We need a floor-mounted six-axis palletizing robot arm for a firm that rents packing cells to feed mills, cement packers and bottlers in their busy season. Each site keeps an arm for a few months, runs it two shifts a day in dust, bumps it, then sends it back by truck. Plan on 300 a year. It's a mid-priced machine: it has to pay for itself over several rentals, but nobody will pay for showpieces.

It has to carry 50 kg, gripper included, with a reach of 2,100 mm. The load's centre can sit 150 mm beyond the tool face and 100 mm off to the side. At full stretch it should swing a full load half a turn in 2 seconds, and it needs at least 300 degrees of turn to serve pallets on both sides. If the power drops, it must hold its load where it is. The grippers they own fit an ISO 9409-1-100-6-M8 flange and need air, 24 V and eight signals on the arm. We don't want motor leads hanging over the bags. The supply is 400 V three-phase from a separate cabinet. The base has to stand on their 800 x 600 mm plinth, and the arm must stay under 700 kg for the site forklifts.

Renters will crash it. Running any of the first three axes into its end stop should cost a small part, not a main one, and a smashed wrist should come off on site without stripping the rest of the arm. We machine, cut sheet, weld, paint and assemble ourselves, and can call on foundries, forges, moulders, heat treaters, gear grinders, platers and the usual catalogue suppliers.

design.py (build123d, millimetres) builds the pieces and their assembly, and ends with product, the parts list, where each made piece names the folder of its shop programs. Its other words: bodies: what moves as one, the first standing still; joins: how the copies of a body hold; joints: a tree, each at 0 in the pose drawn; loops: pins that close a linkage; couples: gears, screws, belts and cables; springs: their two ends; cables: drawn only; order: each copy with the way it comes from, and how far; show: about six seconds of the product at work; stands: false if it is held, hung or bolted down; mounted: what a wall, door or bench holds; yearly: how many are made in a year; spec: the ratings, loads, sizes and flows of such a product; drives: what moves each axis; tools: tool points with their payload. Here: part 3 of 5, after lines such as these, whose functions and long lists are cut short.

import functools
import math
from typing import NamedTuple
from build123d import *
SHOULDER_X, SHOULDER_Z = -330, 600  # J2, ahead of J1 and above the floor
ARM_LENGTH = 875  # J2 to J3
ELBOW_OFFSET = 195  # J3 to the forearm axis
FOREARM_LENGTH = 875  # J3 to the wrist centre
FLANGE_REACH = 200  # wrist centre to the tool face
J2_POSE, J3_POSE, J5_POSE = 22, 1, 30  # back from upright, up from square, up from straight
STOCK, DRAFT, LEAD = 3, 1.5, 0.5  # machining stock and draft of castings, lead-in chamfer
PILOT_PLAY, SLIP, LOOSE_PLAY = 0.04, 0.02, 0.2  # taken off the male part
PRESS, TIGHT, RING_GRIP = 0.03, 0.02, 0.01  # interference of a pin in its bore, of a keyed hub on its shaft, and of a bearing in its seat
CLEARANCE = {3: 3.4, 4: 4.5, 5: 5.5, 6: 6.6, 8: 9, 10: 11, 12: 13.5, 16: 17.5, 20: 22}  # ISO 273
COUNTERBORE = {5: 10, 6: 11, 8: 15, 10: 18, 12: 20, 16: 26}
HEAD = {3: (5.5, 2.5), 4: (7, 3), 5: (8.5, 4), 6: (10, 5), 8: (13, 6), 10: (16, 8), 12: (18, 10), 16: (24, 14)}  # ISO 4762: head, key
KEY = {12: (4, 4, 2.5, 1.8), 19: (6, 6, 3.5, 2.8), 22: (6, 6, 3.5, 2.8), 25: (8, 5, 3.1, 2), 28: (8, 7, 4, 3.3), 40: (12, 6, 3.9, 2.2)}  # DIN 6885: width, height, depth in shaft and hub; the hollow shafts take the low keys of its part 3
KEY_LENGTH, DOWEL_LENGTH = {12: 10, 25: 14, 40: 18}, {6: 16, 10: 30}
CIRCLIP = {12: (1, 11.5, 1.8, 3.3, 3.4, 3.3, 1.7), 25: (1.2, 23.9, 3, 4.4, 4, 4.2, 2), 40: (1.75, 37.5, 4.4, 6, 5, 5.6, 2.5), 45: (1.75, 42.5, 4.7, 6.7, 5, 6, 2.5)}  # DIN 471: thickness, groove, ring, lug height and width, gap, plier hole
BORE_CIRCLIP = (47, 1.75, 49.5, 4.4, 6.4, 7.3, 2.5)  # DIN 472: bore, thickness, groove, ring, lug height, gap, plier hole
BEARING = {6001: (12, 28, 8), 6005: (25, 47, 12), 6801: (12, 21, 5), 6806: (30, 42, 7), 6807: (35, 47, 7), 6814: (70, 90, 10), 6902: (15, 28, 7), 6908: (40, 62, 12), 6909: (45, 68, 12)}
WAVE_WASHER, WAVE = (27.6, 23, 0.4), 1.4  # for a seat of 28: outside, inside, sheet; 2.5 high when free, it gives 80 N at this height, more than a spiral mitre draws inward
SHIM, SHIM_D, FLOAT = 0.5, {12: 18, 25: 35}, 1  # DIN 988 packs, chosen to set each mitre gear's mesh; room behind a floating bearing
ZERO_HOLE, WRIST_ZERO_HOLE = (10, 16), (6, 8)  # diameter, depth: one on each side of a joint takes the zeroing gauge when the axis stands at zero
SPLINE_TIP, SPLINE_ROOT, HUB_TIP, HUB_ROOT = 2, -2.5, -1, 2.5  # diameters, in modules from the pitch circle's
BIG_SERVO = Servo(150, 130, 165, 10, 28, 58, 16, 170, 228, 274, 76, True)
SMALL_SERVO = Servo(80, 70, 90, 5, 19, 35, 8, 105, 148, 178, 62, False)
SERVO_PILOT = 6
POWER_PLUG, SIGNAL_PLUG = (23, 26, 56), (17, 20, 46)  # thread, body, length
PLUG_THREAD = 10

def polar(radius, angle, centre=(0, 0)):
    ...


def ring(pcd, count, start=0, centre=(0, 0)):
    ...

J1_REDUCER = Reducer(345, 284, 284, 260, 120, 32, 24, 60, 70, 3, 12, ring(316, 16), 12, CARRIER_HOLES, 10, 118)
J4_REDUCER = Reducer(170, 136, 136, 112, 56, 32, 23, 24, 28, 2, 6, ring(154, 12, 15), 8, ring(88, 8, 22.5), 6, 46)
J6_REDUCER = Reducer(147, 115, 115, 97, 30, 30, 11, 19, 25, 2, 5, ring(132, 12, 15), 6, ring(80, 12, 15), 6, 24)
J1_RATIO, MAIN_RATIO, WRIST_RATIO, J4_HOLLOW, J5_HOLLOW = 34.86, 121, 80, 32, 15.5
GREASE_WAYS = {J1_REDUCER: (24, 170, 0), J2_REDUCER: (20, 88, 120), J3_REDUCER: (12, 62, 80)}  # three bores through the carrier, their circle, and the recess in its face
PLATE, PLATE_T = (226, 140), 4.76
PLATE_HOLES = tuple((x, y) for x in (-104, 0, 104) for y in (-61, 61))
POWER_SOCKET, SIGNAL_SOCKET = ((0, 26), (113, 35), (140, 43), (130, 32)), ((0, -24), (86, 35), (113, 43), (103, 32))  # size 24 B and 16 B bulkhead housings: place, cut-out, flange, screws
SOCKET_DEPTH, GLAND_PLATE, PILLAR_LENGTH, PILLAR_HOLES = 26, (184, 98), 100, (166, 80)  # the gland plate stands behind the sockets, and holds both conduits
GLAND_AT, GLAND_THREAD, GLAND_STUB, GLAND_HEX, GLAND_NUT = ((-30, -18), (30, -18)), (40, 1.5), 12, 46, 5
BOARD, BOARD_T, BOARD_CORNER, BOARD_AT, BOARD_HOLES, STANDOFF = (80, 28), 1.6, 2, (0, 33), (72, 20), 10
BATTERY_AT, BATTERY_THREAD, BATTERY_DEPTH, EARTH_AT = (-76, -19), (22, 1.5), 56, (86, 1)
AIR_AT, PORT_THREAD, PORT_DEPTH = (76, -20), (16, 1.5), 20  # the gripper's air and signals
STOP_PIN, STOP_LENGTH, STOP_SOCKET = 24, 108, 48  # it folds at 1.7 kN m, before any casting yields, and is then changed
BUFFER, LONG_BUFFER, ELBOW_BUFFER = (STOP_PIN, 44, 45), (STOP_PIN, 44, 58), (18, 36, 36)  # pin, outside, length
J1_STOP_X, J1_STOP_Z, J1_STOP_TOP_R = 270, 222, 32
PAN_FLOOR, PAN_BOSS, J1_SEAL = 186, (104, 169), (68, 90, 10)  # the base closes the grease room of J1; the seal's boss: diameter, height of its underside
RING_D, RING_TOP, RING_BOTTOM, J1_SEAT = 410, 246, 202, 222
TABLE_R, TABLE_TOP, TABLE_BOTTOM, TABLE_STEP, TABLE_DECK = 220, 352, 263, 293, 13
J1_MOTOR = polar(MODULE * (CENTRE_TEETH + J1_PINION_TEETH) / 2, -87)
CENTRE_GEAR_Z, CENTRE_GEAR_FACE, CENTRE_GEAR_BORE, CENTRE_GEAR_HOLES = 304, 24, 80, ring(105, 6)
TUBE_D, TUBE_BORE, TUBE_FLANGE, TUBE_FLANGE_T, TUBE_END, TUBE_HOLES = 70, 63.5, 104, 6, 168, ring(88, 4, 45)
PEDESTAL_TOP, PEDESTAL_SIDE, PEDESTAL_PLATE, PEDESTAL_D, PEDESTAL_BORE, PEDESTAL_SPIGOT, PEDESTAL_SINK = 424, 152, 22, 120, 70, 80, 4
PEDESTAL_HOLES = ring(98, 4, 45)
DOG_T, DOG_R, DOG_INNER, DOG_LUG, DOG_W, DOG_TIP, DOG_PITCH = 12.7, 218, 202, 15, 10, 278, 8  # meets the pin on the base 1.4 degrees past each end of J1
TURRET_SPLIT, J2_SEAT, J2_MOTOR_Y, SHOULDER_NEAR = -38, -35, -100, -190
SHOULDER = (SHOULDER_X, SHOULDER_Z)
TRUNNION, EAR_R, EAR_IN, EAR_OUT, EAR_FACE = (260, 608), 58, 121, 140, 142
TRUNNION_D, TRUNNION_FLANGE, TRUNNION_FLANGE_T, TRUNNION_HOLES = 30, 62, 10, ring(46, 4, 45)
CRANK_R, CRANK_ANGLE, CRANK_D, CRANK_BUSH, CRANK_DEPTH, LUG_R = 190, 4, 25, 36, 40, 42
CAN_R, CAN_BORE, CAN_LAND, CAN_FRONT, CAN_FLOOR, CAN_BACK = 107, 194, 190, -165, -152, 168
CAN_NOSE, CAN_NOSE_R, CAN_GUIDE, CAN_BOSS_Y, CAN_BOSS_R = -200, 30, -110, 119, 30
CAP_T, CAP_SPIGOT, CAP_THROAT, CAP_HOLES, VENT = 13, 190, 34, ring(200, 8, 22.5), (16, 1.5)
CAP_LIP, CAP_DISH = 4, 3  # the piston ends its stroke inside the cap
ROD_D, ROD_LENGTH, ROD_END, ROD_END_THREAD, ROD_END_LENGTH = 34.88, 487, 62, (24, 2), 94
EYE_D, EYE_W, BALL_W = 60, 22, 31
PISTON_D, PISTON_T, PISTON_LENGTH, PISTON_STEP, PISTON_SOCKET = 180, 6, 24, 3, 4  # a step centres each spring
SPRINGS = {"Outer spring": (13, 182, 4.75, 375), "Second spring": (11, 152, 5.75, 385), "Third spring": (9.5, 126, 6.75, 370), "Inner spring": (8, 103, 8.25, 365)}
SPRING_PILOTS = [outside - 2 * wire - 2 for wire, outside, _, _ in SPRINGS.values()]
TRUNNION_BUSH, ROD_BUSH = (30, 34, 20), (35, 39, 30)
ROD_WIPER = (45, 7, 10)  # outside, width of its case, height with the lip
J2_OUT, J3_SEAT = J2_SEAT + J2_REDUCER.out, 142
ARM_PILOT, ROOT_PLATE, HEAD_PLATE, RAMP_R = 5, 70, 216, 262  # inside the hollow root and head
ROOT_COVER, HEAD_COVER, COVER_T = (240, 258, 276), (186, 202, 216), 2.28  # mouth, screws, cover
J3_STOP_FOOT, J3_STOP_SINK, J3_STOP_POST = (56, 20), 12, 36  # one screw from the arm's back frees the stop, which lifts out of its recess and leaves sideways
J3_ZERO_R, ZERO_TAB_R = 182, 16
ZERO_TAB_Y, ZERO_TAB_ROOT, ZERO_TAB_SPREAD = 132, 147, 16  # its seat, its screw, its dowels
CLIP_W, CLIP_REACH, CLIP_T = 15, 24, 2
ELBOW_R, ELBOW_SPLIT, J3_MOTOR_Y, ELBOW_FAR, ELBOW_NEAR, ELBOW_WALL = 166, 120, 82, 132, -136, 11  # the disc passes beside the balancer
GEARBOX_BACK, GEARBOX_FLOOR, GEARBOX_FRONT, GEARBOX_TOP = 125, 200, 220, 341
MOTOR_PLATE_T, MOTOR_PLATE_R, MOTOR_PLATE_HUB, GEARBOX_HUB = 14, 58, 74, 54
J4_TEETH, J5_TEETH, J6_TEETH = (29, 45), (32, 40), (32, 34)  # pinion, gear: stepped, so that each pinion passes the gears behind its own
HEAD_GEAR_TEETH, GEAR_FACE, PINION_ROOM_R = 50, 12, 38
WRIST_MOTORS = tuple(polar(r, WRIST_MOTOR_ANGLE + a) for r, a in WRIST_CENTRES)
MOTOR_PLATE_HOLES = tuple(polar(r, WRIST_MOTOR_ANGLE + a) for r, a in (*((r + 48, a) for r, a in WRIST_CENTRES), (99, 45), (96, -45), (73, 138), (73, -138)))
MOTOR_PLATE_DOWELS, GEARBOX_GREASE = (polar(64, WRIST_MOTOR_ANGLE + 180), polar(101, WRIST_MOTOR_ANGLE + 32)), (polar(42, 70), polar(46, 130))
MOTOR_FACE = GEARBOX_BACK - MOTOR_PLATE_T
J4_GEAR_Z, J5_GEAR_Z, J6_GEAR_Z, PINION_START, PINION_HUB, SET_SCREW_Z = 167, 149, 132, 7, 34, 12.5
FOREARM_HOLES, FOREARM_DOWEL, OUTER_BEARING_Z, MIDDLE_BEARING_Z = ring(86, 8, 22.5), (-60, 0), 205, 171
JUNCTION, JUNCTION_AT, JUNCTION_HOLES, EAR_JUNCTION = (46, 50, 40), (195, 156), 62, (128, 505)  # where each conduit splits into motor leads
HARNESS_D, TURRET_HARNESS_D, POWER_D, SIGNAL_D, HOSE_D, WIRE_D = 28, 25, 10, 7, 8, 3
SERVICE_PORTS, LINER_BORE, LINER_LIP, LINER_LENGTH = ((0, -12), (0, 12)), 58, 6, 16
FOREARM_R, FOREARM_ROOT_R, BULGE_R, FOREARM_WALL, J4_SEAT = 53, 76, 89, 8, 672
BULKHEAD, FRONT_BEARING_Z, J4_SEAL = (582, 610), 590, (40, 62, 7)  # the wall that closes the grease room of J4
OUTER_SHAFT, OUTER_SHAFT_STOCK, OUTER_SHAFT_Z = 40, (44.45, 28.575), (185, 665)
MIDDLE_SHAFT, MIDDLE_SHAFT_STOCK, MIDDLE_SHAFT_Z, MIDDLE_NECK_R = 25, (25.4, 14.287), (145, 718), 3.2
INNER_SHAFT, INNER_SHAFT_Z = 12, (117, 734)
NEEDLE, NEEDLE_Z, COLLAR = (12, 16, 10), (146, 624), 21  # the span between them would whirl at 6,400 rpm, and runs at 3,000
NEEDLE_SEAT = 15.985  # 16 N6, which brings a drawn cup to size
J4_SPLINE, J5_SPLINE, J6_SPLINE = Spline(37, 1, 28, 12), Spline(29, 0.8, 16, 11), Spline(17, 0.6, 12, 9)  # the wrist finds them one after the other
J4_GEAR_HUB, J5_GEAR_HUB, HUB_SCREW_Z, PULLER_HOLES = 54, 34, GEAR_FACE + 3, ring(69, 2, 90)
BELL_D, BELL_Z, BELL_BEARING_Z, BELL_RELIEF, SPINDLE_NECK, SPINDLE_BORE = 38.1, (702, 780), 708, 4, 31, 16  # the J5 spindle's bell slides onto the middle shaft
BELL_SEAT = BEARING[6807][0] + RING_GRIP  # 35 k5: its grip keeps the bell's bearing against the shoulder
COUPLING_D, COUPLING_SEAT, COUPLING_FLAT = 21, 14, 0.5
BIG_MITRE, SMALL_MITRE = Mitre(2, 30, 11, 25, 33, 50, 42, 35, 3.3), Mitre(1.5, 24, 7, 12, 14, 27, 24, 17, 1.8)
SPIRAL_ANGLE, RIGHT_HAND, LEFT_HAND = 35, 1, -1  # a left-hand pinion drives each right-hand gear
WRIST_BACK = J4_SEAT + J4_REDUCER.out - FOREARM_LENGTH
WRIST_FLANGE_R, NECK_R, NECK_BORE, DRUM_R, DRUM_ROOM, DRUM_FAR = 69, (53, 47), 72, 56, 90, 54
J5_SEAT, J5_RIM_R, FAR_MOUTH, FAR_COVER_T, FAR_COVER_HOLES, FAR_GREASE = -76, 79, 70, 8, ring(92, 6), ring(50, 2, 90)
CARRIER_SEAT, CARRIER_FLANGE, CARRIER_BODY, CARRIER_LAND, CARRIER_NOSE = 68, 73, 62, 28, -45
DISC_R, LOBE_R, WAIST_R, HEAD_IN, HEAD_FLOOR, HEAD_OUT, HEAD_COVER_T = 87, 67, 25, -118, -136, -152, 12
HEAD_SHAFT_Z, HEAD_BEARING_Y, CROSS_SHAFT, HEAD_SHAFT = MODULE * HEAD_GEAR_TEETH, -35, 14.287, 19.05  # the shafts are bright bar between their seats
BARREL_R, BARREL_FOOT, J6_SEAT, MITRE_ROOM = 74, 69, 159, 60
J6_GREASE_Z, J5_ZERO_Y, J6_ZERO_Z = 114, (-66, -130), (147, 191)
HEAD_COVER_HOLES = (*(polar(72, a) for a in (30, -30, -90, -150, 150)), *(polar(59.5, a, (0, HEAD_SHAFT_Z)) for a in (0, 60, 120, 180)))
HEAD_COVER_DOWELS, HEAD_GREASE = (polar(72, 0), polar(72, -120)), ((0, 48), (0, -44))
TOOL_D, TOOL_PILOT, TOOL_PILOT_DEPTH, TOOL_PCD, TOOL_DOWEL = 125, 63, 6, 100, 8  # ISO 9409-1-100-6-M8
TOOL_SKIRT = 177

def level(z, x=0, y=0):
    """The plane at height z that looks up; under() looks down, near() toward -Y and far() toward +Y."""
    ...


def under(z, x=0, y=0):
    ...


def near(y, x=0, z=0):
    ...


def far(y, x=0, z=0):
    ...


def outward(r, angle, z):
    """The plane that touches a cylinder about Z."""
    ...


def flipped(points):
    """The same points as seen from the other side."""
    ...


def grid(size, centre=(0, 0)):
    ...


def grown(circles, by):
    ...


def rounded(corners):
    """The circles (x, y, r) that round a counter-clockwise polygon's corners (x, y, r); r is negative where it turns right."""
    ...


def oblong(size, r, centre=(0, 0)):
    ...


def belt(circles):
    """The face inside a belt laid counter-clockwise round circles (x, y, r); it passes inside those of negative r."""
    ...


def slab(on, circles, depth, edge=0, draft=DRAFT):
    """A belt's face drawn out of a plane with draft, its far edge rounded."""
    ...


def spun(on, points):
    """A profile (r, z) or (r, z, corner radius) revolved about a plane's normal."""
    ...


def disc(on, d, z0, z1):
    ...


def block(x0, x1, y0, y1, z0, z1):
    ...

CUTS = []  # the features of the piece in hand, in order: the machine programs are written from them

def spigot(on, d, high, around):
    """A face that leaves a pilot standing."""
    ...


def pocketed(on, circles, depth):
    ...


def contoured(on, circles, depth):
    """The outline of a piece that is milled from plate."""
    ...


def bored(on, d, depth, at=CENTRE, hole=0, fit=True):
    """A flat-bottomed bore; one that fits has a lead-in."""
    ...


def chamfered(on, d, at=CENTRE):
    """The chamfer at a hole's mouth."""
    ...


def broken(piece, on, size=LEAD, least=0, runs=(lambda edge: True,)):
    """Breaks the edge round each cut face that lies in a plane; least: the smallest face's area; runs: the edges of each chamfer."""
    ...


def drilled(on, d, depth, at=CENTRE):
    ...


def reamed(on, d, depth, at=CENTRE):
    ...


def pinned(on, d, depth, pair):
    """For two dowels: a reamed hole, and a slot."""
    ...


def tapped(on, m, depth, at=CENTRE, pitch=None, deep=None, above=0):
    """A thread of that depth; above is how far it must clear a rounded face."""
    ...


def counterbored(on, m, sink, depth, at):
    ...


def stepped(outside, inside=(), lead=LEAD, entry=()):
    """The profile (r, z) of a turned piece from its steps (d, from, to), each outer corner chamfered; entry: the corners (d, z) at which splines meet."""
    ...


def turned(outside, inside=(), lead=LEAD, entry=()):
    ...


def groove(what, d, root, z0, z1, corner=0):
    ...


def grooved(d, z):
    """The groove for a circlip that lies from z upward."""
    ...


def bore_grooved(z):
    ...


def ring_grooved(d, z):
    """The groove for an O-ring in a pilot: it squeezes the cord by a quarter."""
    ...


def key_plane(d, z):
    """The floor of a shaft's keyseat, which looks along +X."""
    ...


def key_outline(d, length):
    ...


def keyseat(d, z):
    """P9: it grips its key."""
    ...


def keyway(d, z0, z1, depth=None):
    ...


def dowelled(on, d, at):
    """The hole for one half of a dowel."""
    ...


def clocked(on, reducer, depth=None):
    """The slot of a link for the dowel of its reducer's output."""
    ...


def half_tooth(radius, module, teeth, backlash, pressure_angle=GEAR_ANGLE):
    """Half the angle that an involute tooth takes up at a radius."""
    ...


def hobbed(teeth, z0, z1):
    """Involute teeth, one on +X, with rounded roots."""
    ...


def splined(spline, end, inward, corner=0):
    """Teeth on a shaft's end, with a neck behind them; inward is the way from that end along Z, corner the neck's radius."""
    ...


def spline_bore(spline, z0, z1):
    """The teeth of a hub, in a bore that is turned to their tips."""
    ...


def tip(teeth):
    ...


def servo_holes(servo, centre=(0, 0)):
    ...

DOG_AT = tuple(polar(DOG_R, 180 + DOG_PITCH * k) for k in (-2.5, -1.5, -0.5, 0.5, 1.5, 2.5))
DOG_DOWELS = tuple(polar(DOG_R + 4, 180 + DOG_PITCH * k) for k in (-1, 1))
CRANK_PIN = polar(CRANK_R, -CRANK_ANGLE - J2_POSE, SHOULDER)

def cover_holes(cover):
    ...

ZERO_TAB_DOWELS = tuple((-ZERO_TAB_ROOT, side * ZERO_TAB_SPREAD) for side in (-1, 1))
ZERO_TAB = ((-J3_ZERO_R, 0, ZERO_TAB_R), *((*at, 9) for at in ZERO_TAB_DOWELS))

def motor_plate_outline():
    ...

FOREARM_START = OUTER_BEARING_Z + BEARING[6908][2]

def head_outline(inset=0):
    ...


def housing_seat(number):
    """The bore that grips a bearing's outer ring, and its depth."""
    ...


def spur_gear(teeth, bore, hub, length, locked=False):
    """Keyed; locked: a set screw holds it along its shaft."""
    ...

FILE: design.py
def make_j4_gear():
    """Its recess holds the rear bearing of the middle shaft."""
    seat, width = housing_seat(6005)
    floor, length = MIDDLE_BEARING_Z + width - J4_GEAR_Z, OUTER_BEARING_Z - J4_GEAR_Z
    with BuildPart() as gear:
        turned([(tip(J4_TEETH[1]), 0, GEAR_FACE), (J4_GEAR_HUB, GEAR_FACE, length)], [(seat, 0, floor), (OUTER_SHAFT, floor, length)])
        bore_grooved(floor - width - BORE_CIRCLIP[1])
        tapped(under(0), 6, GEAR_FACE + 2, PULLER_HOLES)
        keyway(OUTER_SHAFT, 0, length)
        hobbed(J4_TEETH[1], 0, GEAR_FACE)
    return gear.part


def make_j5_gear():
    return spur_gear(J5_TEETH[1], MIDDLE_SHAFT, J5_GEAR_HUB, MIDDLE_BEARING_Z - J5_GEAR_Z)


def make_j6_gear():
    return spur_gear(J6_TEETH[1], INNER_SHAFT, COLLAR, J6_GEAR_Z + GEAR_FACE - GEARBOX_BACK, locked=True)


def make_head_gear():
    return spur_gear(HEAD_GEAR_TEETH, INNER_SHAFT, COLLAR, GEAR_FACE + 2)


# Where keys (middle), circlips and bearings (lower face) lie on each shaft
BIG_KEY, SMALL_KEY = ((gear.front + gear.back) / 2 for gear in (BIG_MITRE, SMALL_MITRE))
OUTER_KEY, MIDDLE_KEY, INNER_KEY = (OUTER_SHAFT_Z[0] + OUTER_BEARING_Z) / 2 + 0.5, (J5_GEAR_Z + MIDDLE_BEARING_Z) / 2, J6_GEAR_Z + 4
MIDDLE_CLIPS = (J5_GEAR_Z - CIRCLIP[25][0], MIDDLE_BEARING_Z + BEARING[6005][2])
J5_SPINDLE_BEARING, J5_SPINDLE_END = FOREARM_LENGTH - BIG_MITRE.back - SHIM - BEARING[6005][2], FOREARM_LENGTH - SMALL_MITRE.back - SHIM
CARRIER_CLIPS = (J5_SPINDLE_BEARING - BORE_CIRCLIP[1], J5_SPINDLE_BEARING + BEARING[6005][2])
J6_SPINDLE_CLIPS = (INNER_SHAFT_Z[1] + J6_SPLINE.length + J6_SPLINE.neck + 1.5, FOREARM_LENGTH - SMALL_MITRE.front + SHIM)
J6_SPINDLE_BEARINGS = (J6_SPINDLE_CLIPS[0] + CIRCLIP[12][0], J5_SPINDLE_END - BEARING[6801][2])
HEAD_GEAR_Y, SHAFT_END_Y = -HEAD_OUT - GEAR_FACE - 2, -HEAD_OUT + BEARING[6001][2]  # the cross shafts' Z points to the near side
CROSS_KEYS, HEAD_KEYS = (-SMALL_KEY, HEAD_GEAR_Y + 7), (SMALL_KEY, HEAD_GEAR_Y + 7)
STUB_END = 2.5  # of a shaft past its mitre gear


def make_outer_shaft():
    """The lip seal of J4 runs on a hardened track of its front journal."""
    (stock, bore), (start, end) = OUTER_SHAFT_STOCK, OUTER_SHAFT_Z
    nose, teeth = BULKHEAD[1] + 8, J4_SPLINE.d(SPLINE_TIP)
    with BuildPart() as shaft:
        turned([(OUTER_SHAFT + TIGHT, start, FOREARM_START), (stock, FOREARM_START, FRONT_BEARING_Z), (OUTER_SHAFT, FRONT_BEARING_Z, nose), (teeth, nose, end)], [(bore, start, end)], entry=[(teeth, end)])
        splined(J4_SPLINE, end, -1)
        keyseat(OUTER_SHAFT, OUTER_KEY)
    return shaft.part


def make_middle_shaft():
    """Two circlips hold its bearing and the J5 gear between them."""
    (stock, bore), (start, end) = MIDDLE_SHAFT_STOCK, MIDDLE_SHAFT_Z
    step, nose, teeth = MIDDLE_CLIPS[1] + 6, end - J5_SPLINE.length - J5_SPLINE.neck - 2, J5_SPLINE.d(SPLINE_TIP)
    rear, front = NEEDLE_Z[0] + NEEDLE[2], NEEDLE_Z[1] + NEEDLE[2] + 2
    with BuildPart() as shaft:
        turned([(MIDDLE_SHAFT, start, MIDDLE_BEARING_Z), (MIDDLE_SHAFT + RING_GRIP, MIDDLE_BEARING_Z, step), (stock, step, nose), (teeth, nose, end)],
               [(NEEDLE_SEAT, start, rear), (bore, rear, NEEDLE_Z[1]), (NEEDLE_SEAT, NEEDLE_Z[1], front), (NEEDLE[1] + 0.5, front, end)], 0.3, [(teeth, end)])
        for z in MIDDLE_CLIPS:
            grooved(MIDDLE_SHAFT, z)
        splined(J5_SPLINE, end, -1, MIDDLE_NECK_R)
        keyseat(MIDDLE_SHAFT, MIDDLE_KEY)
    return shaft.part


def make_inner_shaft():
    with BuildPart() as shaft:
        turned([(INNER_SHAFT, *INNER_SHAFT_Z)], lead=0.3)
        keyseat(INNER_SHAFT, INNER_KEY)
        pocketed(outward(INNER_SHAFT / 2, 0, INNER_SHAFT_Z[1] - COUPLING_SEAT / 2), ((-1.5, 0, 3), (1.5, 0, 3)), COUPLING_FLAT)  # for the coupling's set screw
    return shaft.part


def make_coupling():
    """Pressed and locked on the inner shaft; the J6 spindle slides into its splined half."""
    teeth, mouth = J6_SPLINE.d(HUB_TIP), J6_SPLINE.length
    with BuildPart() as sleeve:
        turned([(COUPLING_D, -COUPLING_SEAT, mouth)], [(INNER_SHAFT - TIGHT, -COUPLING_SEAT, 0), (teeth, 0, mouth)], entry=[(teeth, mouth)])
        tapped(outward(COUPLING_D / 2, 0, -COUPLING_SEAT / 2), 4, (COUPLING_D - INNER_SHAFT) / 2 + 2)
        spline_bore(J6_SPLINE, 0, mouth)
    return sleeve.part


def make_j5_spindle():
    """Carries the large mitre gear, and the J6 spindle in its bore."""
    (start, bell_end), (rear, front), (_, seat, width) = BELL_Z, J6_SPINDLE_BEARINGS, BEARING[6801]
    shoulder, neck_end, teeth, relief = BELL_BEARING_Z + BEARING[6807][2], J5_SPINDLE_BEARING - SHIM, J5_SPLINE.d(HUB_TIP), start + J5_SPLINE.length
    with BuildPart() as spindle:
        turned([(BELL_SEAT, start, shoulder), (BELL_D, shoulder, bell_end), (SPINDLE_NECK, bell_end, neck_end), (MIDDLE_SHAFT, neck_end, J5_SPINDLE_END)],
               [(teeth, start, rear), (seat, rear, rear + width), (SPINDLE_BORE, rear + width, front), (seat, front, J5_SPINDLE_END)], entry=[(teeth, start)])
        grooved(MIDDLE_SHAFT, FOREARM_LENGTH - BIG_MITRE.front)
        groove("relief for the spline's cutter", teeth, J5_SPLINE.d(HUB_ROOT) + 0.5, relief, relief + BELL_RELIEF)
        keyseat(MIDDLE_SHAFT, FOREARM_LENGTH - BIG_KEY)
        spline_bore(J5_SPLINE, start, relief)
    return spindle.part


def make_j6_spindle():
    start, end, teeth = INNER_SHAFT_Z[1], J6_SPINDLE_CLIPS[1] + STUB_END, J6_SPLINE.d(SPLINE_TIP)
    seat = start + J6_SPLINE.length + J6_SPLINE.neck
    with BuildPart() as spindle:
        turned([(teeth, start, seat), (INNER_SHAFT, seat, end)], lead=0.3, entry=[(teeth, start)])
        for z in J6_SPINDLE_CLIPS:
            grooved(INNER_SHAFT, z)
        splined(J6_SPLINE, start, 1)
        keyseat(INNER_SHAFT, FOREARM_LENGTH - SMALL_KEY)
    return spindle.part

def make_cross_shaft():
    with BuildPart() as shaft:
        turned([(INNER_SHAFT, -SMALL_MITRE.back - BEARING[6001][2], -SMALL_MITRE.front), (CROSS_SHAFT, -SMALL_MITRE.front, HEAD_GEAR_Y), (INNER_SHAFT, HEAD_GEAR_Y, SHAFT_END_Y)], lead=0.3)
        for z in CROSS_KEYS:
            keyseat(INNER_SHAFT, z)
    return shaft.part


def make_head_shaft():
    bore, _, width = BEARING[6902]
    with BuildPart() as shaft:
        turned([(INNER_SHAFT, SMALL_MITRE.front - STUB_END, SMALL_MITRE.back), (bore, SMALL_MITRE.back, width - HEAD_BEARING_Y), (HEAD_SHAFT, width - HEAD_BEARING_Y, HEAD_GEAR_Y), (INNER_SHAFT, HEAD_GEAR_Y, SHAFT_END_Y)], lead=0.3)
        grooved(INNER_SHAFT, SMALL_MITRE.front - CIRCLIP[12][0])
        for z in HEAD_KEYS:
            keyseat(INNER_SHAFT, z)
    return shaft.part


def make_pinion_carrier():
    land = WRIST_BACK + CARRIER_LAND
    with BuildPart() as carrier:
        turned([(CARRIER_FLANGE, WRIST_BACK, WRIST_BACK + 3), (CARRIER_SEAT - SLIP, WRIST_BACK + 3, land), (CARRIER_BODY, land, CARRIER_NOSE)], [(housing_seat(6005)[0], WRIST_BACK, CARRIER_NOSE)])
        for z in CARRIER_CLIPS:
            bore_grooved(z - FOREARM_LENGTH)
    return carrier.part


def make_wrist_cover():
    seat, width = housing_seat(6001)
    start, top = SMALL_MITRE.back + SHIM, DRUM_FAR + FAR_COVER_T
    with BuildPart() as cover:
        turned([(BEARING[6001][1] + 10, start, DRUM_FAR - 8), (FAR_MOUTH - SLIP, DRUM_FAR - 8, DRUM_FAR), (2 * DRUM_R - 2, DRUM_FAR, top)], [(seat, start, start + width), (22, start + width, start + width + 8), (0, start + width + 8, top)])
        ring_grooved(FAR_MOUTH, DRUM_FAR - 4)
        drilled(level(top), CLEARANCE[5], FAR_COVER_T + 1, FAR_COVER_HOLES)
        tapped(level(top), 10, FAR_COVER_T + 10, FAR_GREASE, 1)
    return cover.part


def make_tool_flange():
    seat, floor = J6_SEAT + J6_REDUCER.out, FLANGE_REACH - TOOL_PILOT_DEPTH
    threads, pin = ring(TOOL_PCD, 6, 30), [(TOOL_PCD / 2, 0)]
    with BuildPart() as flange:
        turned([(TOOL_D, TOOL_SKIRT, FLANGE_REACH)], [(J6_REDUCER.nose_d + 2, TOOL_SKIRT, seat - 4), (J6_REDUCER.out_d, seat - 4, seat), (0, seat, floor), (TOOL_PILOT, floor, FLANGE_REACH)], 1)
        counterbored(level(FLANGE_REACH), 6, 7, FLANGE_REACH - seat + 1, J6_REDUCER.out_holes)
        clocked(level(floor), J6_REDUCER, floor - seat + 0.5)
        tapped(level(FLANGE_REACH), 8, 11, threads, deep=13)
        reamed(level(FLANGE_REACH), TOOL_DOWEL, 10, pin)
        for d, holes in ((COUNTERBORE[6], J6_REDUCER.out_holes), (8, threads), (TOOL_DOWEL, pin)):
            chamfered(level(FLANGE_REACH), d, holes)
        reamed(outward(TOOL_D / 2, 180, J6_ZERO_Z[1]), *WRIST_ZERO_HOLE)
    return flange.part


def make_stop_pin():
    with BuildPart() as pin:
        turned([(STOP_PIN + PRESS, 0, STOP_LENGTH)], lead=1)
        tapped(level(STOP_LENGTH), 10, 14)  # for the puller
    return pin.part


def make_elbow_stop():
    """Its finger folds at 0.7 kN m."""
    (foot, thick), (finger, _, length) = J3_STOP_FOOT, ELBOW_BUFFER
    with BuildPart() as pin:
        turned([(foot - PILOT_PLAY, 0, thick), (finger, thick, thick + length + 1)], lead=1)
        tapped(under(0), 12, 14)
    return pin.part


def make_trunnion_pin():
    length = EAR_FACE - CAN_BOSS_Y + TRUNNION_BUSH[2] - 0.2
    with BuildPart() as pin:
        turned([(TRUNNION_D - PILOT_PLAY, -length, 0), (TRUNNION_FLANGE, 0, TRUNNION_FLANGE_T)], lead=1)
        counterbored(level(TRUNNION_FLANGE_T), 6, 6, TRUNNION_FLANGE_T + 1, TRUNNION_HOLES)
        tapped(level(TRUNNION_FLANGE_T), 6, 10, deep=TRUNNION_FLANGE_T + length + 1)  # grease passage
    return pin.part


CRANK_COLLAR = J2_OUT - ARM_PILOT - BALL_W / 2


def make_crank_bush():
    with BuildPart() as bush:
        turned([(CRANK_BUSH + PRESS, -CRANK_DEPTH, CRANK_COLLAR)], [(CRANK_D, -CRANK_DEPTH, CRANK_COLLAR)])
    return bush.part


def make_crank_pin():
    start, end = 0.5 - CRANK_DEPTH, CRANK_COLLAR + BALL_W - 0.3
    with BuildPart() as pin:
        turned([(CRANK_D - SLIP, start, end)], [(CLEARANCE[10], start, end)], 1)
    return pin.part


def make_balancer_rod():
    with BuildPart() as rod:
        turned([(ROD_D, 0, ROD_LENGTH)], lead=1)
        tapped(under(0), ROD_END_THREAD[0], 40, pitch=ROD_END_THREAD[1])
        tapped(level(ROD_LENGTH), 12, 26)
    return rod.part


def make_piston():
    faces = [0, *(-PISTON_T - k * PISTON_STEP for k in range(len(SPRINGS))), -PISTON_LENGTH]
    with BuildPart() as piston:
        turned(list(zip((PISTON_D, *SPRING_PILOTS), faces[1:], faces))[::-1],
               [(ROD_BUSH[0], -PISTON_LENGTH, PISTON_SOCKET - PISTON_LENGTH), (CLEARANCE[12], PISTON_SOCKET - PISTON_LENGTH, -12.5), (COUNTERBORE[12], -12.5, 0)])
    return piston.part


def make_balancer_cap():
    with BuildPart() as cap:
        turned([(CAP_SPIGOT - LOOSE_PLAY, -CAP_LIP, 0), (2 * CAN_R, 0, CAP_T)], lead=1)
        bored(under(-CAP_LIP), PISTON_D + 4, CAP_LIP + CAP_DISH, fit=False)
        counterbored(level(CAP_T), 5, 5.5, CAP_T + 1, CAP_HOLES)
        tapped(level(CAP_T), VENT[0], CAP_T + 8, pitch=VENT[1])  # for the breather, and for the screw that jacks the piston while the eye is pinned
    return cap.part


def spring_length(name):
    return PISTON_BACK - PISTON_T - PISTON_STEP * list(SPRINGS).index(name) - CAN_FLOOR


def spring(name):
    wire, outside = SPRINGS[name][:2]
    with BuildPart() as coil:
        with BuildSketch():
            Circle(outside / 2)
            Circle(outside / 2 - wire, mode=Mode.SUBTRACT)
        extrude(amount=spring_length(name))
    return coil.part


CRANK_REACH = math.dist(CRANK_PIN, TRUNNION)
PISTON_BACK = ROD_END + ROD_LENGTH + PISTON_LENGTH - PISTON_SOCKET - CRANK_REACH


def make_outer_spring():
    return spring("Outer spring")


def make_second_spring():
    return spring("Second spring")


def make_third_spring():
    return spring("Third spring")


def make_inner_spring():
    return spring("Inner spring")


def make_motor_pedestal():
    top, floor = level(PEDESTAL_TOP), PEDESTAL_TOP - SERVO_PILOT - 1
    with BuildPart() as pedestal:
        contoured(top, oblong((PEDESTAL_SIDE, PEDESTAL_SIDE), 10), PEDESTAL_TOP - TABLE_TOP + PEDESTAL_SINK - 0.5)
        spigot(under(TABLE_TOP), PEDESTAL_SPIGOT - PILOT_PLAY, PEDESTAL_SINK - 0.5, 1.42 * PEDESTAL_SIDE)
        spigot(under(PEDESTAL_TOP - PEDESTAL_PLATE), PEDESTAL_D, PEDESTAL_TOP - PEDESTAL_PLATE - TABLE_TOP, 1.42 * PEDESTAL_SIDE)
        bored(top, BIG_SERVO.pilot, SERVO_PILOT + 1)
        bored(level(floor), PEDESTAL_BORE, floor - TABLE_TOP + PEDESTAL_SINK + 0.5, fit=False)
        counterbored(level(floor), 8, 9, floor - TABLE_TOP + 1, PEDESTAL_HOLES)
        tapped(top, 10, PEDESTAL_PLATE + 3, servo_holes(BIG_SERVO))
    return pedestal.part


def make_motor_plate():
    inside, outside = level(GEARBOX_BACK), under(MOTOR_FACE)
    _, seat, width = BEARING[6001]
    with BuildPart() as plate:
        contoured(inside, motor_plate_outline(), MOTOR_PLATE_T)
        bored(inside, seat, width + WAVE)
        pinned(inside, 6, MOTOR_PLATE_T + 1, MOTOR_PLATE_DOWELS)
        bored(outside, SMALL_SERVO.pilot, MOTOR_PLATE_T + 1, flipped(WRIST_MOTORS))
        tapped(outside, 5, 9.5, [p for motor in flipped(WRIST_MOTORS) for p in servo_holes(SMALL_SERVO, motor)])
        counterbored(outside, 8, 8.5, MOTOR_PLATE_T + 1, flipped(MOTOR_PLATE_HOLES))
        tapped(outside, 10, MOTOR_PLATE_T + 2, flipped(GEARBOX_GREASE), 1)
        chamfered(outside, COUNTERBORE[8], flipped(MOTOR_PLATE_HOLES))
        broken(plate, outside)
    return plate.part


def make_head_cover():
    inside, outside = level(0), under(-HEAD_COVER_T)
    _, seat, width = BEARING[6001]
    head_shaft = [(0, -HEAD_SHAFT_Z)]
    with BuildPart() as cover:
        contoured(inside, [(x, -y, r) for x, y, r in head_outline(1)[::-1]], HEAD_COVER_T)
        bored(inside, seat, width + WAVE)
        bored(inside, seat, width + SHIM, head_shaft)
        bored(inside.offset(-width - SHIM), 22, 1, head_shaft, fit=False)
        pinned(inside, 6, HEAD_COVER_T + 1, flipped(HEAD_COVER_DOWELS))
        counterbored(outside, 5, 5.5, HEAD_COVER_T + 1, HEAD_COVER_HOLES)
        tapped(outside, 10, HEAD_COVER_T + 2, HEAD_GREASE, 1)
        chamfered(outside, COUNTERBORE[5], HEAD_COVER_HOLES)
        broken(cover, outside)
    return cover.part


def sheet(outline, thickness, holes=(), windows=()):
    """A laser-cut piece: holes are (d, points)."""
    CUTS.append(dict(kind="sheet", outline=outline, thickness=thickness, holes=holes, windows=windows))
    with BuildPart() as piece:
        with BuildSketch():
            add(belt(outline))
            for d, points in holes:
                with Locations(*points):
                    Circle(d / 2, mode=Mode.SUBTRACT)
            for window in windows:
                add(belt(window), mode=Mode.SUBTRACT)
        extrude(amount=thickness)
    return piece.part


def make_root_cover():
    return sheet(((0, 0, ROOT_COVER[2] / 2),), COVER_T, [(CLEARANCE[6], cover_holes(ROOT_COVER))])


def make_elbow_cover():
    return sheet(((0, 0, HEAD_COVER[2] / 2),), COVER_T, [(CLEARANCE[6], cover_holes(HEAD_COVER))])


def make_stop_dog():
    """Its flanks follow the stop pin, so that the nose widens toward its root."""
    cradle = STOP_PIN / 2 + 3
    side = ((1 - J1_STOP_X, -DOG_W / 2 - cradle - 0.1, -cradle), (*DOG_AT[-2], DOG_LUG + 8), (*DOG_AT[-1], DOG_LUG))
    with BuildPart() as dog:
        add(sheet(((DOG_W / 2 - DOG_TIP, 0, DOG_W / 2), *side, (0, 0, -DOG_INNER), *((x, -y, r) for x, y, r in side[::-1])), DOG_T, [(CLEARANCE[12], DOG_AT)]))
        pinned(level(DOG_T), 10, DOG_T + 1, DOG_DOWELS)
    return dog.part


def make_zero_tab():
    """Carries the elbow's zeroing hole past the rim of its disc."""
    with BuildPart() as tab:
        add(sheet(ZERO_TAB, PLATE_T, [(CLEARANCE[6], [(-ZERO_TAB_ROOT, 0)])]))
        pinned(level(PLATE_T), 6, PLATE_T + 1, ZERO_TAB_DOWELS)
        reamed(level(PLATE_T, -J3_ZERO_R), ZERO_HOLE[0], PLATE_T + 1)
    return tab.part


SOCKETS = (POWER_SOCKET, SIGNAL_SOCKET)
SOCKET_SCREWS = tuple(p for at, _, _, holes in SOCKETS for p in grid(holes, at))


def make_connector_plate():
    with BuildPart() as plate:
        add(sheet(oblong(PLATE, 8), PLATE_T, [(CLEARANCE[6], PLATE_HOLES + grid(PILLAR_HOLES))], [oblong(cut, 2, at) for at, cut, *_ in SOCKETS]))
        tapped(level(PLATE_T), 4, PLATE_T + 2, (*SOCKET_SCREWS, EARTH_AT))
        for at, (m, pitch) in ((BATTERY_AT, BATTERY_THREAD), (AIR_AT, PORT_THREAD)):
            tapped(level(PLATE_T), m, PLATE_T + 3, [at], pitch)
    return plate.part


def make_gland_plate():
    with BuildPart() as plate:
        add(sheet(oblong(GLAND_PLATE, 10), PLATE_T, [(CLEARANCE[6], grid(PILLAR_HOLES)), (GLAND_THREAD[0] + 0.5, GLAND_AT)]))
        tapped(level(PLATE_T), 3, PLATE_T + 2, grid(BOARD_HOLES, BOARD_AT))
    return plate.part


def make_battery_board():
    return sheet(oblong(BOARD, BOARD_CORNER), BOARD_T, [(3.2, grid(BOARD_HOLES))])


# ================================================================ bought pieces
def hexagon(across, z0, z1):
    return Solid.extrude(Face(Wire.make_polygon([(*polar(across / math.sqrt(3), 60 * k), z0) for k in range(6)])), (0, 0, z1 - z0))


def rings(*steps):
    """Plain rings (outside, inside, from, to), joined."""
    with BuildPart() as piece:
        for outside, inside, z0, z1 in steps:
            add(spun(Plane.XY, [(inside / 2, z0), (outside / 2, z0), (outside / 2, z1), (inside / 2, z1)]))
    return piece.part


def make_screw(m, length):
    head, key = HEAD[m]
    with BuildPart() as screw:
        add(spun(Plane.XY, [(0, -length), (0.45 * m, -length), (m / 2, 0.05 * m - length), (m / 2, 0), (head / 2, 0), (head / 2, 0.9 * m), (0.44 * head, m), (0, m)]))
        add(hexagon(key, 0.45 * m, m), mode=Mode.SUBTRACT)
    return screw.part


def make_set_screw(m, length, key):
    """ISO 4026 set screws, DIN 906 plugs and the breather."""
    with BuildPart() as screw:
        add(spun(Plane.XY, [(0, -length), (0.4 * m, -length), (m / 2, 0.1 * m - length), (m / 2, 0), (0, 0)]))
        add(hexagon(key, -length / 2, 0), mode=Mode.SUBTRACT)
    return screw.part


def make_dowel(d):
    return spun(Plane.XY, stepped([(d, 0, DOWEL_LENGTH[d])]))


def make_grease_nipple():
    """DIN 71412 A, M6."""
    with BuildPart() as nipple:
        add(spun(Plane.XY, [(0, -5.5), (2.4, -5.5), (3, -4.9), (3, 3), (2.45, 4.4), (2.45, 5.8), (3.25, 6.8), (3.25, 7.9), (1.6, 10.5), (0, 10.5)]))
        add(Rot(0, 0, 30) * hexagon(7, 0, 3))
        add([disc(Plane.XY, 2, 10, 11), disc(Plane.XY, 2.5, -5.5, 3)], mode=Mode.SUBTRACT)
        with Locations((0, 0, 9.6)):
            Sphere(0.9)  # the ball that closes it
    return nipple.part


def make_lock_nut(m, across, height):
    return hexagon(across, 0, height) - disc(Plane.XY, m, 0, height)


def make_pillar():
    return hexagon(10, 0, PILLAR_LENGTH) - [disc(end, 6, -14, 0) for end in (under(0), level(PILLAR_LENGTH))]


def make_standoff():
    with BuildPart() as post:
        add([hexagon(5.5, 0, STANDOFF), disc(Plane.XY, 3, -4, 0)])
        add(disc(Plane.XY, 3, STANDOFF - 7, STANDOFF), mode=Mode.SUBTRACT)
    return post.part


def make_key(d, length=None):
    return slab(Plane.XY, key_outline(d, length or KEY_LENGTH[d]), KEY[d][1], draft=0)


def make_circlip(d):
    thick, root, ring_width, lug, wide, gap, hole = CIRCLIP[d]
    inner, across = root / 2, (gap + wide) / 2
    with BuildPart() as clip:
        with BuildSketch() as flat:
            with Locations((0, 0.2 * ring_width)):
                Circle(inner + 0.8 * ring_width)
            with Locations((-across, -0.6 * inner), (across, -0.6 * inner)):
                Rectangle(wide, inner + lug, align=(Align.CENTER, Align.MAX))
            Circle(inner + lug, mode=Mode.INTERSECT)
            Circle(inner, mode=Mode.SUBTRACT)
            Rectangle(gap, inner + 2 * lug, align=(Align.CENTER, Align.MAX), mode=Mode.SUBTRACT)
            fillet(flat.vertices(), 0.15 * ring_width)
            with Locations(*((x, -math.sqrt((inner + lug - hole) ** 2 - across**2)) for x in (-across, across))):
                Circle(hole / 2, mode=Mode.SUBTRACT)
        extrude(amount=thick)
    return clip.part


def make_bore_circlip():
    _, thick, root, ring_width, lug, gap, hole = BORE_CIRCLIP
    outer, across = root / 2, gap / 2 + hole
    reach = outer - lug + hole
    turn = math.degrees(math.asin(across / reach))
    with BuildPart() as clip:
        with BuildSketch() as flat:
            Circle(outer + ring_width)
            with Locations((0, -0.2 * ring_width)):
                Circle(outer - 0.8 * ring_width, mode=Mode.SUBTRACT)
            with Locations(*(Rot(0, 0, side * turn) * Pos(-side * gap / 4, -outer) for side in (1, -1))):
                Rectangle(2 * hole + gap / 2, 2 * lug)
            Circle(outer, mode=Mode.INTERSECT)
            Rectangle(gap, root, align=(Align.CENTER, Align.MAX), mode=Mode.SUBTRACT)
            fillet(flat.vertices(), 0.2 * ring_width)
            with Locations(*(polar(reach, side * turn - 90) for side in (1, -1))):
                Circle(hole / 2, mode=Mode.SUBTRACT)
        extrude(amount=thick)
    return clip.part


def make_wave_washer():
    outside, inside, thick = WAVE_WASHER
    rise = (WAVE - thick) / 2
    rims = [Edge.make_spline([(*polar(d / 2, a), rise + rise * math.cos(math.radians(3 * a))) for a in range(0, 360, 10)], periodic=True) for d in (inside, outside)]
    with BuildPart() as washer:
        extrude(Face.make_surface_from_curves(*rims), amount=thick, dir=(0, 0, 1))
    return washer.part


def make_shim(d):
    return rings((SHIM_D[d], d + 0.1, 0, SHIM))


def make_inner_ring(number):
    bore, outside, width = BEARING[number]
    return spun(Plane.XY, stepped([(bore + 0.32 * (outside - bore), 0, width)], [(bore, 0, width)], 0.4))


def make_outer_ring(number):
    """With its balls and seals, which stand back from the faces."""
    bore, outside, width = BEARING[number]
    land, race = (bore + 0.32 * (outside - bore)) / 2 + 0.03, (outside - 0.3 * (outside - bore)) / 2
    return spun(Plane.XY, [(land, 0.4), (race, 0.4), (race, 0), (outside / 2 - 0.4, 0), (outside / 2, 0.4), (outside / 2, width - 0.4), (outside / 2 - 0.4, width), (race, width), (race, width - 0.4), (land, width - 0.4)])


def make_needle_cup():
    bore, outside, width = NEEDLE
    lip, wall = bore / 2 + 0.3, 0.5
    return spun(Plane.XY, [(lip, 0), ((outside + PRESS) / 2, 0, 0.4), ((outside + PRESS) / 2, width, 0.4), (lip, width), (lip, width - wall), (outside / 2 - wall, width - wall), (outside / 2 - wall, wall), (lip, wall)])


def make_needle_cage():
    bore, _, width = NEEDLE
    needle, count = 1.5, 22
    middle = (bore + needle) / 2
    with BuildPart() as cage:
        add(rings((2 * middle + 0.5 * needle, 2 * middle - 0.4 * needle, 0.6, width - 0.6)))
        with Locations((0, 0, width / 2)), PolarLocations(middle, count):
            Cylinder(needle / 2 - 0.01, width - 2.2)
    return cage.part


def make_earth_lug():
    with BuildPart() as lug:
        add([slab(Plane.XY, ((0, 0, 4.5), (10, 0, 2.5)), 1, draft=0), disc(Plane((8, 0, 2.5), z_dir=(1, 0, 0)), 4.6, 0, 10)])
        Hole(2.15)
    return lug.part


def make_bush(sizes):
    bore, outside, length = sizes
    return spun(Plane.XY, stepped([(outside, 0, length)], [(bore, 0, length)]))


def make_o_ring(bore, cord):
    return Solid.make_torus((bore + cord) / 2, cord / 2)


def make_lip_seal(sizes):
    bore, outside, width = sizes
    return spun(Plane.XY, [(outside / 2 - 2, 0), (outside / 2, 0), (outside / 2, width), (bore / 2 + 1, width), (bore / 2, 2.5), (bore / 2, 1.5), (bore / 2 + 3, 1.5), (bore / 2 + 3, width - 2), (outside / 2 - 2, width - 2)])


def make_rod_wiper():
    """Its lip stands out of the housing's nose and runs on the rod."""
    outside, width, height = ROD_WIPER
    rod = ROD_D / 2
    return spun(Plane.XY, [(rod + 2.5, 0), (outside / 2, 0), (outside / 2, width), (rod + 3.5, width), (rod + 1, height), (rod, height), (rod, height - 1.5), (rod + 2.5, width - 2)])


def make_buffer(sizes):
    pin, outside, length = sizes
    return spun(Plane.XY, stepped([(outside, 0, length)], [(pin - 1, 0, length)], 1))


def make_rod_end_body():
    with BuildPart() as eye:
        add(disc(near(0), EYE_D, -EYE_W / 2, EYE_W / 2))
        add(disc(Plane.XY, ROD_END_THREAD[0], EYE_D / 2 - 6, ROD_END_LENGTH))
        Sphere(21.53, mode=Mode.SUBTRACT)
    return eye.part


def make_rod_end_ball():
    with BuildPart() as ball:
        Sphere(21.5)
        Box(50, 50, BALL_W, mode=Mode.INTERSECT)
        Hole(CRANK_D / 2)
    return ball.part


def make_clip(d):
    """A rubber-lined P-clip: the screw at the origin, the harness along Y."""
    centre = near(0, -CLIP_REACH, d / 2 + CLIP_T)
    with BuildPart() as clip:
        add([disc(centre, d + 2 * CLIP_T, -CLIP_W / 2, CLIP_W / 2), block(-CLIP_REACH, 8, -CLIP_W / 2, CLIP_W / 2, 0, CLIP_T)])
        add([disc(centre, d + 0.1, -CLIP_W, CLIP_W), disc(Plane.XY, 6.4, 0, CLIP_T)], mode=Mode.SUBTRACT)
    return clip.part


def make_gland(d):
    with BuildPart() as gland:
        add([disc(Plane.XY, GLAND_THREAD[0], -GLAND_STUB, 16), hexagon(GLAND_HEX, 0, 7), hexagon(GLAND_HEX, 16, 28), slab(level(28), [(0, 0, GLAND_HEX / 2 - 1)], 10, 6, 0)])
        Hole(d / 2 + 0.05)
    return gland.part


def make_liner():
    """Rounds a mouth of the cable tube."""
    bore, stem, lip = LINER_BORE / 2, (TUBE_BORE + 2 * PRESS) / 2, J1_SEAL[0] / 2 - 0.5
    return spun(Plane.XY, [(stem - 1, -LINER_LENGTH), (stem, -LINER_LENGTH, 0.4), (stem, 0), (lip, 0), (lip, LINER_LIP, 1), (bore, LINER_LIP, 4), (bore, -LINER_LENGTH / 2)])


def make_junction(ports=()):
    with BuildPart() as box:
        add(slab(Plane.XY, oblong(JUNCTION[:2], 6), JUNCTION[2], 3, 0))
        add(slab(Plane.XY, oblong((JUNCTION_HOLES + 16, 20), 6), 4, draft=0))
        with GridLocations(JUNCTION_HOLES, 0, 2, 1):
            Hole(CLEARANCE[6] / 2)
        for at in ports:
            add(disc(level(JUNCTION[2], *at), PORT_THREAD[0], -PORT_DEPTH - 3, 0), mode=Mode.SUBTRACT)
    return box.part


def make_socket(sizes, contacts):
    """contacts: columns and rows."""
    _, cut, flange, holes = sizes
    with BuildPart() as socket:
        add(slab(Plane.XY, oblong(flange, 4), 4, draft=0))
        add(slab(level(-SOCKET_DEPTH), oblong((cut[0] - 1, cut[1] - 1), 3), SOCKET_DEPTH, draft=0))
        add(slab(level(4), oblong((flange[0] - 20, flange[1]), 5), 10, draft=0))
        add(slab(level(5), oblong((flange[0] - 29, 34), 2), 9, draft=0), mode=Mode.SUBTRACT)
        with GridLocations((flange[0] - 37) / contacts[0], 30 / contacts[1], *contacts):
            Cylinder(5 / contacts[1], 12, align=(Align.CENTER, Align.CENTER, Align.MIN))
        with GridLocations(*holes, 2, 2):
            Hole(CLEARANCE[4] / 2)
    return socket.part


def make_battery():
    """A holder with its cell, under a cap that a coin opens from outside."""
    with BuildPart() as holder:
        add(spun(Plane.XY, stepped([(BATTERY_THREAD[0] - 2, -BATTERY_DEPTH, -10), (BATTERY_THREAD[0], -10, 0), (28, 0, 3), (24, 3, 12)], lead=0.3)))
        add(block(-9, 9, -1, 1, 10, 12), mode=Mode.SUBTRACT)
    return holder.part


def make_air_bulkhead():
    with BuildPart() as union:
        add([disc(Plane.XY, PORT_THREAD[0], -PORT_DEPTH, 0), hexagon(19, 0, 6), disc(Plane.XY, 14, 6, 14)])
        add([disc(Plane.XY, HOSE_D, 0, 14), disc(Plane.XY, HOSE_D - 2, -6, 0), disc(Plane.XY, HOSE_D, -PORT_DEPTH, -6)], mode=Mode.SUBTRACT)
    return union.part


def make_tool_socket():
    with BuildPart() as socket:
        add([disc(Plane.XY, PORT_THREAD[0], -PORT_DEPTH, 0), hexagon(19, 0, 4), disc(Plane.XY, 14, 4, 14)])
        add(rings((11, 8, 6, 14)), mode=Mode.SUBTRACT)
    return socket.part


def make_mitre(gear, hand):
    """Spiral bevel teeth, the middle of one on +X, on a hub with a keyway; the cone's apex is the origin."""
    r, m = gear.module * gear.teeth / 2, gear.module
    cone, root = r * math.sqrt(2), 1.25 * m / math.sqrt(2)
    toe = 1 - gear.face / cone
    back_cone = Plane((0, 0, 2 * r), (1, 0, -1), (1, 0, 1))
    flank = [(rho, half_tooth(rho, m, gear.teeth * math.sqrt(2), 0.08 * m)) for rho in (cone - 1.5 * m, cone - 0.2 * m, cone + m)]
    sides = [[polar(rho, side * a) for rho, a in flank] for side in (1, -1)]
    heel = back_cone.location * Wire([*(Edge.make_three_point_arc(*side) for side in sides), *(Edge.make_line(sides[0][k], sides[1][k]) for k in (0, -1))])
    twist = lambda size: hand * math.degrees(math.sqrt(2) * math.tan(math.radians(SPIRAL_ANGLE)) * math.log(2 * size / (1 + toe)))
    tooth = Solid.make_loft([Rot(0, 0, twist(size)) * heel.scale(size, about=(0, 0, 0)) for size in (1, (2 + toe) / 3, (1 + 2 * toe) / 3, toe)])
    rim, nose = (r - root, r + root), ((r - root) * toe, (r + root) * toe)
    recess, lip, back = gear.bore / 2 + 6.5, nose[1] + 0.8, rim[1] + 2 * m + 0.3
    front = [(recess, gear.front), (recess, lip), (nose[0] - 1, lip), (nose[0] - 0.1, nose[1] - 0.2)] if gear.front > lip else [(nose[0] - 0.3, gear.front)]
    with BuildPart() as mitre:
        add(spun(Plane.XY, [(gear.bore / 2, gear.front), *front, (rim[0] + 0.15, rim[1] + 0.1), (rim[0] - 2 * m, back), (gear.hub / 2, back), (gear.hub / 2, gear.back - 2), (gear.collar / 2, gear.back - 2),
                            (gear.collar / 2, gear.back), (gear.bore / 2 + LEAD, gear.back), (gear.bore / 2, gear.back - LEAD)]))
        add([Rot(0, 0, 360 * k / gear.teeth) * tooth for k in range(gear.teeth)])
        keyway(gear.bore, 0, gear.back, gear.keyway)
    return mitre.part


def seal_groove(d, cord, z):
    """For an O-ring in a pilot of diameter d."""
    return spun(Plane.XY, [((d - 2 * cord + 1) / 2, z - 0.65 * cord), (d / 2 + 1, z - 0.65 * cord), (d / 2 + 1, z + 0.65 * cord), ((d - 2 * cord + 1) / 2, z + 0.65 * cord)])


def servo_section(servo):
    a, b = servo.frame / 2 - 2, servo.pcd / math.sqrt(8) - HEAD[servo.m][0] / 2 - 2.5
    corner = ((a, b, 2), (b, b, 0.4 * (a - b)), (b, a, 2))
    return rounded([(*polar(math.hypot(x, y), math.degrees(math.atan2(y, x)) + 90 * k), r) for k in range(4) for x, y, r in corner])


def power_socket(servo):
    """The end of the socket's thread, looking the way the plug comes from."""
    z = -(servo.stator + servo.brake) / 2 - 6 * servo.side_entry
    return Plane((servo.frame / 2 + 14, 28 + PLUG_THREAD, z), (1, 0, 0), (0, 1, 0)) if servo.side_entry else Plane((servo.frame / 2 + PLUG_THREAD, 0, z), (0, 0, 1), (1, 0, 0))


def signal_socket(servo):
    z, out = 13 - servo.encoder, servo.cap / 2 + 4 + PLUG_THREAD
    return Plane((0, out, z), (1, 0, 0), (0, 1, 0)) if servo.side_entry else Plane((out, 0, z), (0, 0, 1), (1, 0, 0))


# A servo is its stator, rotor, brake and encoder
def make_stator(servo):
    with BuildPart() as motor:
        add(slab(Plane.XY, oblong((servo.frame, servo.frame), servo.frame / 12), -servo.flange, draft=0))
        add(slab(level(-servo.flange), servo_section(servo), servo.flange - servo.stator, draft=0))
        add(disc(Plane.XY, servo.pilot - PILOT_PLAY, 0, SERVO_PILOT))
        add([seal_groove(servo.pilot, 2, SERVO_PILOT / 2), disc(Plane.XY, servo.shaft + 0.04, -servo.stator, SERVO_PILOT), disc(Plane.XY, 0.55 * servo.frame, 14 - servo.stator, -servo.flange - 12)], mode=Mode.SUBTRACT)
        drilled(Plane.XY, CLEARANCE[servo.m], servo.flange + 1, servo_holes(servo))
    return motor.part


def make_rotor(servo):
    with BuildPart() as rotor:
        add(disc(Plane.XY, servo.shaft - SLIP, -servo.brake, servo.shaft_length))
        add(disc(Plane.XY, 0.55 * servo.frame - 1.5, 20 - servo.stator, -servo.flange - 18))  # magnets
        add(disc(Plane.XY, 0.6 * servo.frame, -servo.stator - 12, -servo.stator - 8))  # brake disc
        add([disc(Plane.XY, 10, -servo.brake - 10, -servo.brake), disc(Plane.XY, 0.5 * servo.cap, -servo.brake - 12, -servo.brake - 10)])  # code disc
        add(key_plane(servo.shaft, servo.shaft_length * 0.6).location * make_key(servo.shaft, 2 * round(0.3 * servo.shaft_length)))
    return rotor.part


def make_brake(servo):
    socket = power_socket(servo)
    with BuildPart() as brake:
        add(slab(level(-servo.stator), grown(servo_section(servo), -0.5), servo.stator - servo.brake, 1, 0))
        if servo.side_entry:
            add(block(servo.frame / 2 - 4, servo.frame / 2 + 28, -28, 28, socket.origin.Z - 21, socket.origin.Z + 21))
        add(disc(socket, POWER_PLUG[0], -PLUG_THREAD - 4, 0))
        add([disc(Plane.XY, servo.shaft + 1, -servo.brake, -servo.stator), disc(Plane.XY, 0.6 * servo.frame + 2, -servo.stator - 12.2, -servo.stator - 7.8)], mode=Mode.SUBTRACT)
    return brake.part


def make_encoder(servo):
    with BuildPart() as encoder:
        add(slab(level(-servo.brake), [(0, 0, servo.cap / 2)], servo.brake - servo.encoder, 2.5, 0))
        add(disc(signal_socket(servo), SIGNAL_PLUG[0], -PLUG_THREAD - 7, 0))
        add(disc(Plane.XY, 0.5 * servo.cap + 4, -servo.brake - 14, -servo.brake), mode=Mode.SUBTRACT)
    return encoder.part


def make_plug(plug):
    thread, body, length = plug
    return spun(Plane.XY, [(thread / 2, -PLUG_THREAD), (body / 2 + 1, -PLUG_THREAD), (body / 2 + 1, 8), (body / 2 - 1, 8), (body / 2 - 1, length - 26), (body / 2 - 5, length - PLUG_THREAD), (0, length - PLUG_THREAD), (0, 0), (thread / 2, 0)])


# A reducer is its case, output and input
def make_case(reducer):
    with BuildPart() as case:
        add(spun(Plane.XY, stepped([(reducer.pilot - PILOT_PLAY, -reducer.back, 0), (reducer.flange_d, 0, reducer.flange), (reducer.nose_d, reducer.flange, reducer.nose)], [(reducer.out_d + 0.04, -reducer.back, reducer.nose)])))
        add([seal_groove(reducer.pilot, reducer.cord, -6), main_bearing(reducer, 0.04)], mode=Mode.SUBTRACT)
        drilled(level(reducer.flange), CLEARANCE[reducer.case_m], reducer.flange + 1, reducer.case_holes)
    return case.part


def out_depth(reducer):
    return 2.3 * reducer.out_m


J4_BOLT_SEAT = -12

def main_bearing(reducer, play=0):
    return rings((reducer.out_d + 8 + play, reducer.out_d - 1, 3 - play, reducer.flange - 3 + play))


def inner_bearing(reducer, play=0):
    return rings((reducer.in_d + 6 + play, reducer.in_d - 1, reducer.out - 14 - play, reducer.out - 8 + play))


def make_output(reducer):
    step = 10 if reducer is J1_REDUCER else -reducer.back
    with BuildPart() as output:
        inside = [(TUBE_D + 0.1, -reducer.back, step)] * (reducer is J1_REDUCER) + [(reducer.in_d + 0.04, step, reducer.out)]
        add(spun(Plane.XY, stepped([(reducer.out_d - PILOT_PLAY, -reducer.back, reducer.out)], inside)))
        add(main_bearing(reducer))
        add(inner_bearing(reducer, 0.04), mode=Mode.SUBTRACT)
        dowelled(level(reducer.out), reducer.dowel, (reducer.dowel_x, 0))
        if reducer in GREASE_WAYS:
            bore, circle, recess = GREASE_WAYS[reducer]
            drilled(level(reducer.out), bore, reducer.out + reducer.back, ring(circle, 3, 60))
            if recess:
                bored(level(reducer.out), recess, 4, fit=False)
        if reducer is J4_REDUCER:
            counterbored(under(-reducer.back), reducer.out_m, reducer.back + J4_BOLT_SEAT, reducer.back + reducer.out + 1, reducer.out_holes)
        else:
            tapped(level(reducer.out), reducer.out_m, out_depth(reducer), reducer.out_holes)
    return output.part


def make_j1_input():
    top = CENTRE_GEAR_Z - J1_SEAT
    with BuildPart() as sleeve:
        add([rings((J1_REDUCER.in_d - SLIP, TUBE_D + 3, 10.1, top), (CENTRE_GEAR_BORE - SLIP, TUBE_D + 3, top, top + 6)), inner_bearing(J1_REDUCER)])
        tapped(level(top), 6, 15, CENTRE_GEAR_HOLES)
    return sleeve.part


def make_keyed_input(reducer, bore, start, depth):
    """The input shaft of J2 and J3, which takes the motor's keyed shaft."""
    with BuildPart() as sleeve:
        add([spun(Plane.XY, stepped([(reducer.in_d - SLIP, start, reducer.out - 4)], [(bore, start, start + depth), (0, start + depth, reducer.out - 4)])), inner_bearing(reducer)])
        keyway(bore, start, start + depth)
    return sleeve.part


def make_j4_input():
    """Hollow, and splined for the outer shaft."""
    start, end, teeth = OUTER_SHAFT_Z[1] - J4_SPLINE.length - J4_SEAT, J4_REDUCER.out - 4, J4_SPLINE.d(HUB_TIP)
    floor = start + J4_SPLINE.length + 3
    with BuildPart() as sleeve:
        turned([(J4_REDUCER.in_d - SLIP, start, end)], [(teeth, start, floor), (J4_HOLLOW, floor, end)], entry=[(teeth, start)])
        add(inner_bearing(J4_REDUCER))
        spline_bore(J4_SPLINE, start, floor)
    return sleeve.part


def make_stub_input(reducer, gear, apex, through=0):
    """The input shaft of J5 and J6, with a seat, key and groove for its mitre gear."""
    with BuildPart() as shaft:
        seat, shoulder = gear.back - apex, -reducer.back - 1
        add(rings((gear.bore - SLIP, through, gear.front - apex - STUB_END, seat), (gear.collar, through, seat, shoulder), (reducer.in_d - SLIP, through, shoulder, reducer.out - 4)))
        add(inner_bearing(reducer))
        grooved(gear.bore, gear.front - apex - CIRCLIP[gear.bore][0])
        keyseat(gear.bore, (gear.front + gear.back) / 2 - apex)
    return shaft.part


# ================================================================ frames
WORLD = Location()
J2_AXIS = far(0, *SHOULDER).location
ARM = Pos(SHOULDER_X, 0, SHOULDER_Z) * Rot(0, J2_POSE, 0)
ELBOW = ARM * Pos(0, 0, ARM_LENGTH) * Rot(0, J3_POSE - 90, 0)
FOREARM = ELBOW * Pos(ELBOW_OFFSET, 0, 0)
WRIST = FOREARM * Pos(0, 0, FOREARM_LENGTH)
HEAD_FRAME = WRIST * Rot(0, J5_POSE, 0)
BALANCER = Pos(TRUNNION[0], 0, TRUNNION[1]) * Rot(0, math.degrees(math.atan2(TRUNNION[0] - CRANK_PIN[0], TRUNNION[1] - CRANK_PIN[1])), 0)
J1_UNIT, J2_UNIT, J3_UNIT = Pos(0, 0, J1_SEAT), J2_AXIS * Pos(0, 0, J2_SEAT), ELBOW * far(J3_SEAT).location
J4_UNIT, J5_UNIT, J6_UNIT = FOREARM * Pos(0, 0, J4_SEAT), WRIST * near(J5_SEAT).location, HEAD_FRAME * Pos(0, 0, J6_SEAT)
J1_SERVO = Plane((*J1_MOTOR, PEDESTAL_TOP), (0, -1, 0), (0, 0, -1)).location
J2_SERVO = J2_AXIS * Pos(0, 0, J2_MOTOR_Y) * Rot(0, 0, -90)
J3_SERVO = ELBOW * far(J3_MOTOR_Y).location * Rot(0, 0, 90)
J4_SERVO, J5_SERVO, J6_SERVO = (FOREARM * Pos(*at, MOTOR_FACE) * Rot(0, 0, -90) for at in WRIST_MOTORS)
FLIP = Rot(180, 0, 0)


def point(frame, x=0, y=0, z=0):
    return (frame * Pos(x, y, z)).position


def way(frame, x=0, y=0, z=1):
    return (point(frame, x, y, z) - point(frame)).normalized()
